**M6 fixing set for 19-inch cabinets**

**Who and why**
- Installers fix equipment, shelves and blanking panels to the square-hole posts of 19-inch cabinets.
- A damaged thread must cost one small part, not a post.

**Must fit**
- Square holes 9.5 mm, in posts 0.7 to 1.6 mm thick (EIA-310, IEC 60297). The closest holes are 12.7 mm apart, and neighbouring holes must both be usable.
- Painted equipment ears 1.5 to 3 mm thick, with slots 7 mm wide.
- M6 x 1 thread to ISO 965; PH3 driver to ISO 8764.

**Use**
- Fitted by hand with a push of at most 40 N. No spanner behind the post.
- The screw must start while the ear still stands 5 mm off the post, and with 0.3 mm of misalignment either way.
- Tightened to 2.5 N m.
- Four sets, in two rows 31.75 mm apart, carry 20 kg centred 150 mm behind the ears.
- The ear's front paint stays unmarked.
- Sets come out and are used again when equipment moves.
- Dry indoor rooms, 10 to 40 °C.

**Limits**
- Nothing more than 15 mm behind the post's front face.
- At most 10 g a set, so that a pack of 50 stays within 0.5 kg.

**Business**
- 5 million sets a year, in packs of 50.
- Factory cost at most 8 euro cents a set.
- We are a fastener maker with a small moulding shop. Our tools can only make driver recesses with straight sides, and we have no staff for assembly by hand.

## Design

**What the joint has to carry**

1. **Tightening is the worst load.** The equipment's weight pries each lower screw with 20 × 9.81 × 150 / 31.75 / 2 = 460 N. Tightening to 2.5 N m gives 2.5 / (0.2 × 0.006) = 2.1 kN. Hands overshoot, so I size for 3 N m and 2.5 kN. About half of that torque, 1.5 N m, reaches the nut through its thread.

**Holding a nut where no hand can reach**

2. **A solid nut in a spring cage.** A thread cut in the spring strip itself would have 0.4 mm of metal for a 1 mm pitch, less than half a turn. A solid nut with a square boss in the hole would resist turning, but nothing would stop the screw from pushing it out backward. So a plain square nut takes the thread and a folded cage holds it.

3. **One blank does everything.** The base joins two walls. Each wall turns in over the nut as a shoulder, rises as a neck through the post and turns out as a lip. The base and walls are the spring. A separate spring would add a part and an assembly step, which 8 cents does not favour.

4. **The hole sets the wings.** The necks span 9.7 mm free, so each gives at least 0.1 mm in the 9.5 mm hole and presses on its edge. The lips span 12 mm and overlap each edge by 1.25 mm before the necks give. Pushed straight in, each lip would have to give that 1.25 mm. With one lip hooked first, I estimate under 1 mm a lip and about 25 N. The walls are 10.3 mm long and would not pass the hole, so the blank narrows to 7.3 mm at the wings.

5. **Strip 0.4 mm thick, steel C45, hardened to about 48 HRC.** Stiffness goes with thickness cubed: 0.5 mm strip would raise 25 N to 49 N, over the 40 N limit. I estimate 1000 MPa in the base during clipping, against a yield of about 1350 MPa. The roots of the reliefs may go slightly past yield.

6. **A 1.9 mm groove.** It leaves 0.3 mm to tilt the cage into a 1.6 mm post. The price is paid on thin posts: the ear presses the lips down, and on a 0.7 mm post the groove can close by 1.2 mm.

**Letting the nut float without spinning**

7. **Nut 11 mm square.** It reaches 0.75 mm behind each edge of the hole. Shifted 0.4 mm, it still has 0.35 mm. A 10 mm nut would reach 0.25 mm and lose one edge at that shift.

8. **Walls and tabs shut it in.** The nut measures 15.0 mm across its rounded corners and the walls are at most 12.9 mm apart inside, so it cannot spin between them. Four tabs close the open ends. They stand 2.8 mm high, 0.9 mm above the underside of the nut when it is pulled forward. Over the tabs the cage is 12.6 mm long, just inside the 12.7 mm hole spacing.

9. **Two ways to take up misalignment.** Across the wings, the screw can move 0.4 mm in the 6.8 mm base hole, and the nut follows. Along them, the whole cage slides 1.1 mm each way. The 4.8 mm screw tip finds the 6.8 mm countersink from up to 1 mm off centre.

10. **Nut 3.7 mm thick.** Its countersinks cut into the thread's crests and leave about 2.7 full turns. Taking half of a 5 mm cylinder that long as the shear area, 2.5 kN gives 2500 / 21 = 120 MPa, which heading steel C10C carries.

**Screw length and head**

11. **16 mm long.** The nut can sit 3.8 mm behind the post's front face when the screw is started. With a 3 mm ear 5 mm off the post and a 1.2 mm washer floor, a 16 mm screw reaches 6.8 mm behind that face. A 12 mm screw reaches 2.8 mm and misses the nut. With a 1.5 mm ear tightened down, the 16 mm tip stands 12.9 mm behind the face; a 20 mm screw would stand 16.9 mm, over the limit.

12. **Straight-sided cross recess for PH3.** It is 6.2 mm across and 2.9 mm deep, with a pointed centre. Our tools cannot make the taper of ISO 4757, so the driver's grip needs a test.

**Keeping the paint**

13. **Black PA6 cup washer.** Its 1.2 mm floor keeps the turning head off the paint, and its rim surrounds the head's edge. The same shape in steel would weigh 1.75 g instead of 0.25 g and use up the room under the 10 g limit.

14. **The floor is the soft link.** The head bears on a ring from 3.37 to 4.7 mm radius, 34 mm² less 4.4 mm² of ejector marks, or 85 MPa at 2.5 kN. Over an ear's 7 mm slot only about 10 mm² of the ring has metal behind it, or 240 MPa if the floor spreads nothing. PA6 yields at about 80 MPa dry and creeps, so the washer limits the useful torque. Before release, a steel ring to spread the load or a stronger floor must be drawn and sized; the model has neither.

**Making 5 million sets a year**

- **Cage:** soft strip in a progressive die, then hardened, tumbled, zinc plated and baked. This asks for one thickness, inside radii of 0.6 mm (1.5 thicknesses) and round reliefs 1.2 mm wide beside the tabs. Baking drives out hydrogen, which could crack hard plated steel.
- **Nut:** cold formed from C10C wire, pierced, tapped, tumbled and zinc plated. Both faces are countersunk, so it feeds either way up.
- **Screw:** headed in two blows from C10C wire, thread rolled on a 5.26 mm shank, tumbled and zinc plated. Turning it from 10 mm bar would make about two thirds of the bar into chips, which the cost aim rules out.
- **Washer:** moulded in a two-plate tool with 1° draft and walls of about 1.2 mm. Eight cavities at a 7 s cycle make a year's need in about 1,200 hours.
- **Bought in:** wire, strip and PA6; no finished pieces.

**Putting it together**

1. Finish and plate cages and nuts apart.
2. A machine tucks one edge of the nut under a shoulder and rolls the other past the opposite neck, which springs back.
3. Check thread and float.
4. Count cage nuts, screws and washers into packs of 50 sets.
5. At the cabinet, hook one lip from behind, press the other wing in, then drive the screw through washer and ear.

**Check against the brief**

- **Hole and post:** met by size; 9.7 mm necks and a 1.9 mm groove.
- **Neighbouring holes:** not shown with tolerances; drawn sizes fit, but tightly, and only with the wings on the left and right edges of the holes. Cages clear by 0.1 mm when centred in their holes. The 13 mm washers must each shift 0.15 mm, within about 0.2 mm of play around the head. The tolerances of cage, washer, head and hole spacing must still be added up.
- **Ears and slots:** met for thickness; not met on the slot at full torque until the washer is changed (point 14). The washer covers the 7 mm slot by 3 mm a side, but the flat of the head by only 1.2 mm. The lips keep the ear 0.4 mm off the post.
- **Damaged thread:** met; the threads are in the screw and the cage nut, which unclips from the post.
- **M6 thread:** met on the screw, whose plated pitch diameter of 5.28 mm lies within 6g, 5.21 to 5.32 mm. The nut's tap size must be set so that it keeps 6H after plating.
- **PH3 driver:** to be tested, as the recess has no taper.
- **Push of 40 N:** estimated at 25 N; to be tested.
- **Start at 5 mm:** met; the tip is 3 mm into the nut.
- **Misalignment 0.3 mm:** met where the cage has room to slide; 0.4 mm across, over 1 mm along. Where a close neighbour stops it, only the nut's float of about 0.3 mm is left along the wings; to be tested.
- **2.5 N m without a spanner:** not met as drawn, as the washer's floor yields (point 14). With that mended, the nut's hold is to be tested. The tabs are light; friction at the shoulders and then the walls must hold the nut.
- **20 kg on four sets:** 460 N of pull against 2.1 kN of new preload. What remains after the changed washer creeps is to be tested.
- **Paint:** to be tested.
- **Use again:** missed on posts of about 1.2 mm and less, where full torque may crack the hooks. There the cage must be replaced. Before release for those posts, two more cages with shallower grooves, which the model still lacks, must be drawn, one for posts up to 0.9 mm and one for 0.9 to 1.2 mm, and must survive re-use at full torque. A single one, with 0.3 mm to tilt on a 1.2 mm post, would close by 0.8 mm on a 0.7 mm post, more than the 0.7 mm that endangers the hooks now. On thicker posts, to be tested.
- **Dry rooms, 10 to 40 °C:** zinc and PA6 suit this; to be tested with the creep.
- **15 mm behind the post:** met, 12.9 mm.
- **10 g:** met as drawn, 9 g; to be weighed again with the changed washer.
- **5 million a year:** shown for the washer only; press, heading and assembly hours are still to be worked out.
- **8 cents:** not costed; material, processes and packing must be summed before release. One folded cage, cold forming and zinc plating serve it.
- **No assembly by hand:** met; a machine snaps the nut in.

The washer also insulates, so the set is no earth bond.

design.py (build123d, millimetres) builds the pieces and their assembly, and ends with product, the parts list, where each made piece names the folder of its shop programs. Its other words: bodies: what moves as one, the first standing still; joints: a tree, each at 0 in the pose drawn; after: joints that move first; loose: taken away before the rest moves; flexible: thin and springy; stops: copies that meet at the end of a range; order: each copy with the way it comes from, and how far; show: about six seconds of the product at work; slack: loose by nature, but captive; beside: lies by the product; limbs: a latch, tab or flap that bends as part of its piece; yearly: how many are made in a year; spec: the ratings, loads, sizes and flows of such a product; turn: leaves its place by turning; tools: tool points with their payload.

FILE: design.py
from math import asin, atan2, cos, degrees, dist, radians, sin, tan

from build123d import *


# Thread: ISO 965 M6 x 1, 6g on the screw and 6H in the nut, drawn plain
THREAD_D = 6
PITCH = 1

# Cage: it clips into the 9.5 square hole of a 19-inch post (EIA-310, IEC 60297), 0.7 to 1.6 thick
RACK_HOLE = 9.5
POST = 1.6
NECK_SPAN = RACK_HOLE + 0.2  # free: the wings spring against the hole's edges with 3 to 8 N; the hole sets this size
NECK_LEAN = 8
LIP_SPAN = 12
PINCH = 1  # of each lip: one is hooked in first, and the other then passes the hole
GROOVE = POST + 0.3  # room to tilt the cage in; the post's corners wedge in its folds, and the screw presses the lips down
STRIP = 0.4
BEND_R = 0.6  # 1.5 thicknesses at every fold
SEAT = 0.4  # the shoulder's flat; with its two folds it makes the cage 13.7 wide
CAGE_H = 8.3
BASE_HOLE_D = 6.8
WALL_L = 10.3
WALL_LEAN = 6
WING_L = 7.3
TAPER_Z = 4.4  # the wall narrows to the wing from this height on,
TAPER_RUN = 2.4  # over this length, taken at 45 degrees across the shoulder
TAB_SPAN = 12.4
TAB_PITCH = 8.3
TAB_W = 1.9
TAB_H = 2.8
TAB_LEAN = 2
TONGUE_R = 4
RELIEF_W = 1.2  # wide and round, as the base is the spring

# Nut
NUT_W = 11  # it reaches 0.75 behind each edge of the hole, under the flats of the fitted shoulders
NUT_H = 3.7
NUT_CORNER_R = 0.7
NUT_EDGE_R = 0.2
SINK_D = 6.8
SINK_ANGLE = 120
NUT_TILT = 50  # as it is rolled into the cage

# Screw: pan head, M6 x 16
SCREW_L = 16
BLANK_D = 5.26  # rolled and plated, it gives a pitch diameter of 5.28; 6g is 5.21 to 5.32
NECK_L = 1.2
TIP_D = 4.8
DISH_D = 4  # in the tip
DISH_DEPTH = 0.2
HEAD_D = 10
HEAD_H = 3.7
HEAD_SIDE = 2.6
HEAD_TOP_R = 1.3
HEAD_EDGE_R = 0.3
UNDER_HEAD_R = 0.3
# Cross recess for an ISO 8764 PH3 driver, which seats 3 deep on its flutes and centre
RECESS_SPAN = 6.2
RECESS_W = 1.2
RECESS_R = 0.2
FLUTE_SPAN = 3.1  # between the roots of its V flutes of 146 degrees
RECESS_DEPTH = 2.9  # the header sinks one section only, so the arms lack the 26.5 degree taper of ISO 4757
CONE_D = 3
CONE_ANGLE = 28

# Washer
WASHER_D = 13
WASHER_H = 3.6
WASHER_BORE = 6.4  # ISO 273 fine clearance for M6
CUP_D = 10.5
FLOOR = 1.2
DRAFT = 1
WASHER_R = 0.35
BORE_R = 0.15
MARK_D = 1.4  # ejector marks
MARK_DEPTH = 0.05
MARK_CIRCLE = 8.3

WASHER_AT = (-21.2, 3, 0)
WASHER_TURN = 80
SCREW_AT = (15.9, 2.5)
SCREW_TURN = 1.5

MID = STRIP / 2
LIP_Z = CAGE_H - MID
SHOULDER_Z = LIP_Z - GROOVE - STRIP
SEAT_Y = NECK_SPAN / 2 + BEND_R
TAB_IN, TAB_OUT = (TAB_PITCH - TAB_W) / 2, (TAB_PITCH + TAB_W) / 2
NUT_LIFT = SHOULDER_Z - MID - STRIP - NUT_H
WING_FLEX = degrees(asin(PINCH / (LIP_Z - MID)))
TIP_L = (THREAD_D - TIP_D) / 2
RUN_OUT = (THREAD_D - BLANK_D) / 2
RECESS_Z = HEAD_H - RECESS_DEPTH
POINT_Z = RECESS_Z - CONE_D / 2 * tan(radians(CONE_ANGLE))


def leaning(foot, z, lean):
    """The point at height z on a leg that leans outward from its foot."""
    return foot[0] + (z - foot[1]) * tan(radians(lean)), z


def setback(lean):
    """From the shoulder's flat to the corner of the middle line, at a leg that leans so far."""
    return (BEND_R + MID) * tan(radians(90 + lean) / 2)


# The strip's middle line: base, wall, shoulder, neck and lip as (y, z); base and tab as (x, z)
WALL_TOP = (SEAT_Y + SEAT + setback(WALL_LEAN), SHOULDER_Z)
WALL_FOOT = leaning(WALL_TOP, MID, WALL_LEAN)
NECK_FOOT = (SEAT_Y - setback(NECK_LEAN), SHOULDER_Z)
TAB_FOOT = (TAB_SPAN / 2 - MID, MID)
WING_LINE = [(TAB_OUT, MID), WALL_FOOT, WALL_TOP, NECK_FOOT, leaning(NECK_FOOT, LIP_Z, NECK_LEAN), (LIP_SPAN / 2, LIP_Z)]
TAB_LINE = [(BASE_HOLE_D / 2, MID), TAB_FOOT, leaning(TAB_FOOT, TAB_H, TAB_LEAN)]
TAPER_START = leaning(WALL_FOOT, TAPER_Z, WALL_LEAN)


def folded(line):
    """The section of the strip along a middle line."""
    with BuildSketch() as section:
        with BuildLine():
            FilletPolyline(*line, radius=BEND_R + MID)
        trace(line_width=STRIP)
    return section.sketch


def make_cage():
    wing, tab = folded(WING_LINE), folded(TAB_LINE)
    with BuildPart() as cage:
        # Wall and wing, narrowed across the shoulder
        extrude(Plane.YZ * wing, amount=WALL_L / 2, both=True)
        with BuildSketch(Plane((0, *TAPER_START), x_dir=(1, 0, 0), z_dir=(0, -1, -1))):
            Polygon((WALL_L / 2, 0), (WALL_L / 2, CAGE_H), (WING_L / 2, CAGE_H), (WING_L / 2, TAPER_RUN), align=None)
            mirror(about=Plane.YZ)
        extrude(amount=CAGE_H, both=True, mode=Mode.SUBTRACT)
        # Tabs, then the other side
        end_tab = extrude(Plane.XZ.offset(-TAB_OUT) * tab, amount=TAB_W + RELIEF_W / 2, dir=(0, -1, 0), mode=Mode.PRIVATE)
        add([end_tab, end_tab.mirror(Plane.YZ)])
        mirror(about=Plane.XZ)
        # Base, with a round tongue at each end; then the reliefs and the hole
        with BuildSketch():
            Rectangle(WALL_L, 2 * TAB_OUT)
            with GridLocations(TAB_SPAN - 2 * TONGUE_R, 0, 2, 1):
                Circle(TONGUE_R)
        extrude(amount=STRIP)
        with BuildSketch():
            with GridLocations(WALL_L + 2 * RELIEF_W, 2 * TAB_IN - RELIEF_W, 2, 2):
                SlotCenterToCenter(RELIEF_W, RELIEF_W)
            Circle(BASE_HOLE_D / 2)
        extrude(amount=CAGE_H, mode=Mode.SUBTRACT)
    return cage.part


def make_nut():
    with BuildPart() as nut:
        with BuildSketch():
            RectangleRounded(NUT_W, NUT_W, NUT_CORNER_R)
        extrude(amount=NUT_H)
        fillet(nut.edges().filter_by(Plane.XY), NUT_EDGE_R)
        with Locations(Plane.XY.offset(NUT_H), -Plane.XY):
            CounterSinkHole(THREAD_D / 2, SINK_D / 2, NUT_H, SINK_ANGLE)
    return nut.part


def screw_section(shank_d):
    """Half the screw's section as (r, z), with a shank of this diameter below the neck."""
    with BuildSketch() as section:
        with BuildLine():
            Polyline((0, HEAD_H), (0, 0), (HEAD_D / 2, 0), (HEAD_D / 2, HEAD_SIDE))
            TangentArc((0, HEAD_H), (HEAD_D / 2, HEAD_SIDE), tangent=(1, 0))
        make_face()
        Polygon((0, 0), (0, DISH_DEPTH - SCREW_L), (DISH_D / 2 - DISH_DEPTH, DISH_DEPTH - SCREW_L), (DISH_D / 2, -SCREW_L),
                (TIP_D / 2, -SCREW_L), (shank_d / 2, TIP_L - SCREW_L),
                (shank_d / 2, -NECK_L - RUN_OUT), (BLANK_D / 2, -NECK_L), (BLANK_D / 2, 0), align=None)
        for corner, radius in (((HEAD_D / 2, HEAD_SIDE), HEAD_TOP_R), ((HEAD_D / 2, 0), HEAD_EDGE_R), ((BLANK_D / 2, 0), UNDER_HEAD_R)):
            fillet(section.vertices().sort_by_distance(corner)[0], radius)
        # The recess's pointed core
        Polygon((0, POINT_Z), (CONE_D / 2, RECESS_Z), (CONE_D / 2, HEAD_H), (0, HEAD_H), align=None, mode=Mode.SUBTRACT)
    return section.sketch


def recess_cross():
    """Four arms, with a V flute between each two."""
    with BuildSketch() as cross:
        Polygon(*[Vector((RECESS_SPAN, FLUTE_SPAN)[n % 2] / 2, 0).rotate(Axis.Z, 45 * n) for n in range(8)], align=None)
        with PolarLocations(0, 2, angular_range=180):
            RectangleRounded(RECESS_SPAN, RECESS_W, RECESS_R)
    return cross.sketch


def make_screw(shank_d=THREAD_D):
    section, cross = screw_section(shank_d), recess_cross()
    with BuildPart() as screw:
        revolve(Plane.XZ * section, Axis.Z)
        extrude(Plane.XY.offset(RECESS_Z) * cross, amount=RECESS_DEPTH, dir=(0, 0, 1), mode=Mode.SUBTRACT)
    return screw.part


def make_washer():
    slope = tan(radians(DRAFT))
    with BuildPart() as washer:
        with BuildSketch(Plane.XZ) as section:
            Polygon((WASHER_BORE / 2, 0), (WASHER_D / 2, 0), (WASHER_D / 2 - WASHER_H * slope, WASHER_H),
                    (CUP_D / 2 + (WASHER_H - FLOOR) * slope, WASHER_H), (CUP_D / 2, FLOOR),
                    (WASHER_BORE / 2 + FLOOR * slope, FLOOR), align=None)
            bore, *cup = section.vertices().sort_by(Axis.Y)[2:].sort_by(Axis.X)
            fillet(cup, WASHER_R)
            fillet(section.vertices().sort_by_distance(bore)[0], BORE_R)
        revolve(axis=Axis.Z)
        with BuildSketch(Plane.XY.offset(FLOOR)):
            with PolarLocations(MARK_CIRCLE / 2, 3):
                Circle(MARK_D / 2)
        extrude(amount=-MARK_DEPTH, taper=45, mode=Mode.SUBTRACT)
    return washer.part


EDGE = (HEAD_D / 2 - HEAD_EDGE_R, HEAD_EDGE_R)
CREST = (THREAD_D / 2, TIP_L - SCREW_L)
SCREW_TILT = atan2(EDGE[0] - CREST[0], EDGE[1] - CREST[1]) + asin(HEAD_EDGE_R / dist(EDGE, CREST))
SCREW_Z = CREST[0] * cos(SCREW_TILT) - CREST[1] * sin(SCREW_TILT)
SCREW_PLACE = Location((*SCREW_AT, SCREW_Z), (0, 0, SCREW_TURN)) * Rot(X=degrees(SCREW_TILT) - 90)

SWING = (SCREW_PLACE.z_axis.direction + Vector(0, 0, 1)).normalized()
UPRIGHT_Z = SCREW_PLACE.position.dot(SWING) / SWING.Z
WASHER_LIFT = CAGE_H + WASHER_H
SCREW_LIFT = WASHER_LIFT + SCREW_L
SCREW_HOME = CAGE_H + FLOOR - UPRIGHT_Z

if __name__ == "__main__":
    assembly = Compound(children=[
        Location((0, 0, 0)) * make_cage(),  # Cage-1
        Location((0, 0, STRIP)) * make_nut(),  # Nut-1
        SCREW_PLACE * make_screw(),  # Screw-1
        Location(WASHER_AT, (0, 0, WASHER_TURN)) * make_washer(),  # Washer-1
    ])

product = {
    "name": "M6 cage nut, screw and cup washer set",
    "yearly": 5_000_000,
    "pieces": {
        "Cage": {"folder": "cage", "material": "steel C45", "finish": "zinc steel", "flexible": True},
        "Nut": {"folder": "nut", "material": "cold-heading steel C10C", "finish": "zinc steel",
                "threads": [{"male": False, "d": THREAD_D, "pitch": PITCH, "from": [0, 0, 0], "to": [0, 0, NUT_H]}]},
        "Screw": {"folder": "screw", "material": "cold-heading steel C10C", "finish": "zinc steel",
                  "threads": [{"male": True, "d": THREAD_D, "pitch": PITCH, "from": [0, 0, -SCREW_L], "to": [0, 0, -NECK_L - RUN_OUT]}]},
        "Washer": {"folder": "washer", "material": "PA6", "finish": "black plastic"},
    },
    "bodies": {"cage": ["Cage-1"], "nut": ["Nut-1"], "washer": ["Washer-1"], "screw": ["Screw-1"]},
    "joints": [
        # The nut is loose but captive, and the screw draws it against the shoulders. It also floats 0.3 to 0.4 sideways
        # and turns about 4 degrees until it meets the tabs
        {"name": "float", "type": "slide", "on": "cage", "moves": "nut", "at": [0, 0, STRIP], "axis": [0, 0, 1],
         "range": [0, NUT_LIFT], "slack": True},
        {"name": "washer", "type": "turn-slide", "on": "cage", "moves": "washer", "at": Vector(WASHER_AT) / 2, "axis": [0, 0, 1],
         "range": {"slide": [0, WASHER_LIFT], "turn": [0, 180]}, "after": {"washer.slide": WASHER_LIFT}, "loose": True},
        {"name": "screw", "type": "turn-slide", "on": "cage", "moves": "screw", "axis": [0, 0, 1],
         "at": (SCREW_PLACE.position + Vector(0, 0, UPRIGHT_Z)) / 2, "about": SWING,
         "range": {"slide": [0, SCREW_LIFT], "turn": [0, 180]}, "after": {"screw.slide": SCREW_LIFT}, "loose": True},
    ],
    "stops": [{"joint": "float", "at": 0, "between": ["Nut-1", "Cage-1"]},
              {"joint": "float", "at": NUT_LIFT, "between": ["Nut-1", "front wing"]}],
    # The base bends with the wings and gives most of their travel
    "limbs": [{"name": name, "of": "Cage-1",
               "box": [[-WALL_L / 2 - MID, min(0, side * LIP_SPAN), STRIP + BEND_R], [WALL_L / 2 + MID, max(0, side * LIP_SPAN), CAGE_H + MID]],
               "at": [0, side * WALL_FOOT[0], MID], "axis": [side, 0, 0], "range": [0, WING_FLEX]}
              for name, side in (("front wing", -1), ("back wing", 1))],
    "order": [
        {"put": ["Cage-1"]},
        # One edge goes under the back shoulder; the other snaps past the front neck and drops between the tabs
        {"put": ["Nut-1"], "turn": {"at": [0, NECK_SPAN / 2, TAB_H], "axis": [-1, 0, 0], "angle": NUT_TILT},
         "from": [0, -cos(radians(NUT_TILT)), sin(radians(NUT_TILT))], "travel": LIP_SPAN},
        {"put": ["Screw-1", "Washer-1"], "from": [0, 0, 1], "travel": HEAD_D},  # packed loose
    ],
    "beside": ["Screw-1", "Washer-1"],
    "show": [
        {"move": {"front wing": WING_FLEX, "back wing": WING_FLEX}, "seconds": 0.8},
        {"move": {"front wing": 0, "back wing": 0}, "seconds": 0.3},
        {"move": {"washer.slide": WASHER_LIFT, "screw.slide": SCREW_LIFT}, "seconds": 0.8},
        {"move": {"washer.turn": 180}, "seconds": 0.7},
        {"move": {"washer.slide": CAGE_H, "screw.turn": 180}, "seconds": 1},
        {"move": {"screw.slide": SCREW_HOME}, "seconds": 1.5},
        {"move": {"float": NUT_LIFT}, "seconds": 0.8},
    ],
    "spec": {"mates": [["Nut-1", "M6"], ["Screw-1", "M6"], ["Cage-1", f"square hole {RACK_HOLE}"]],
             # With the screw out, the front wing is pinched and swung back from the post; the cage then draws off the back lip aslant
             "swap": {"pull": [0, -0.6, -0.8], "grip": "Cage-1", "release": "front wing", "tools": True, "undo": ["Screw-1"]},
             "grams": 9},
}
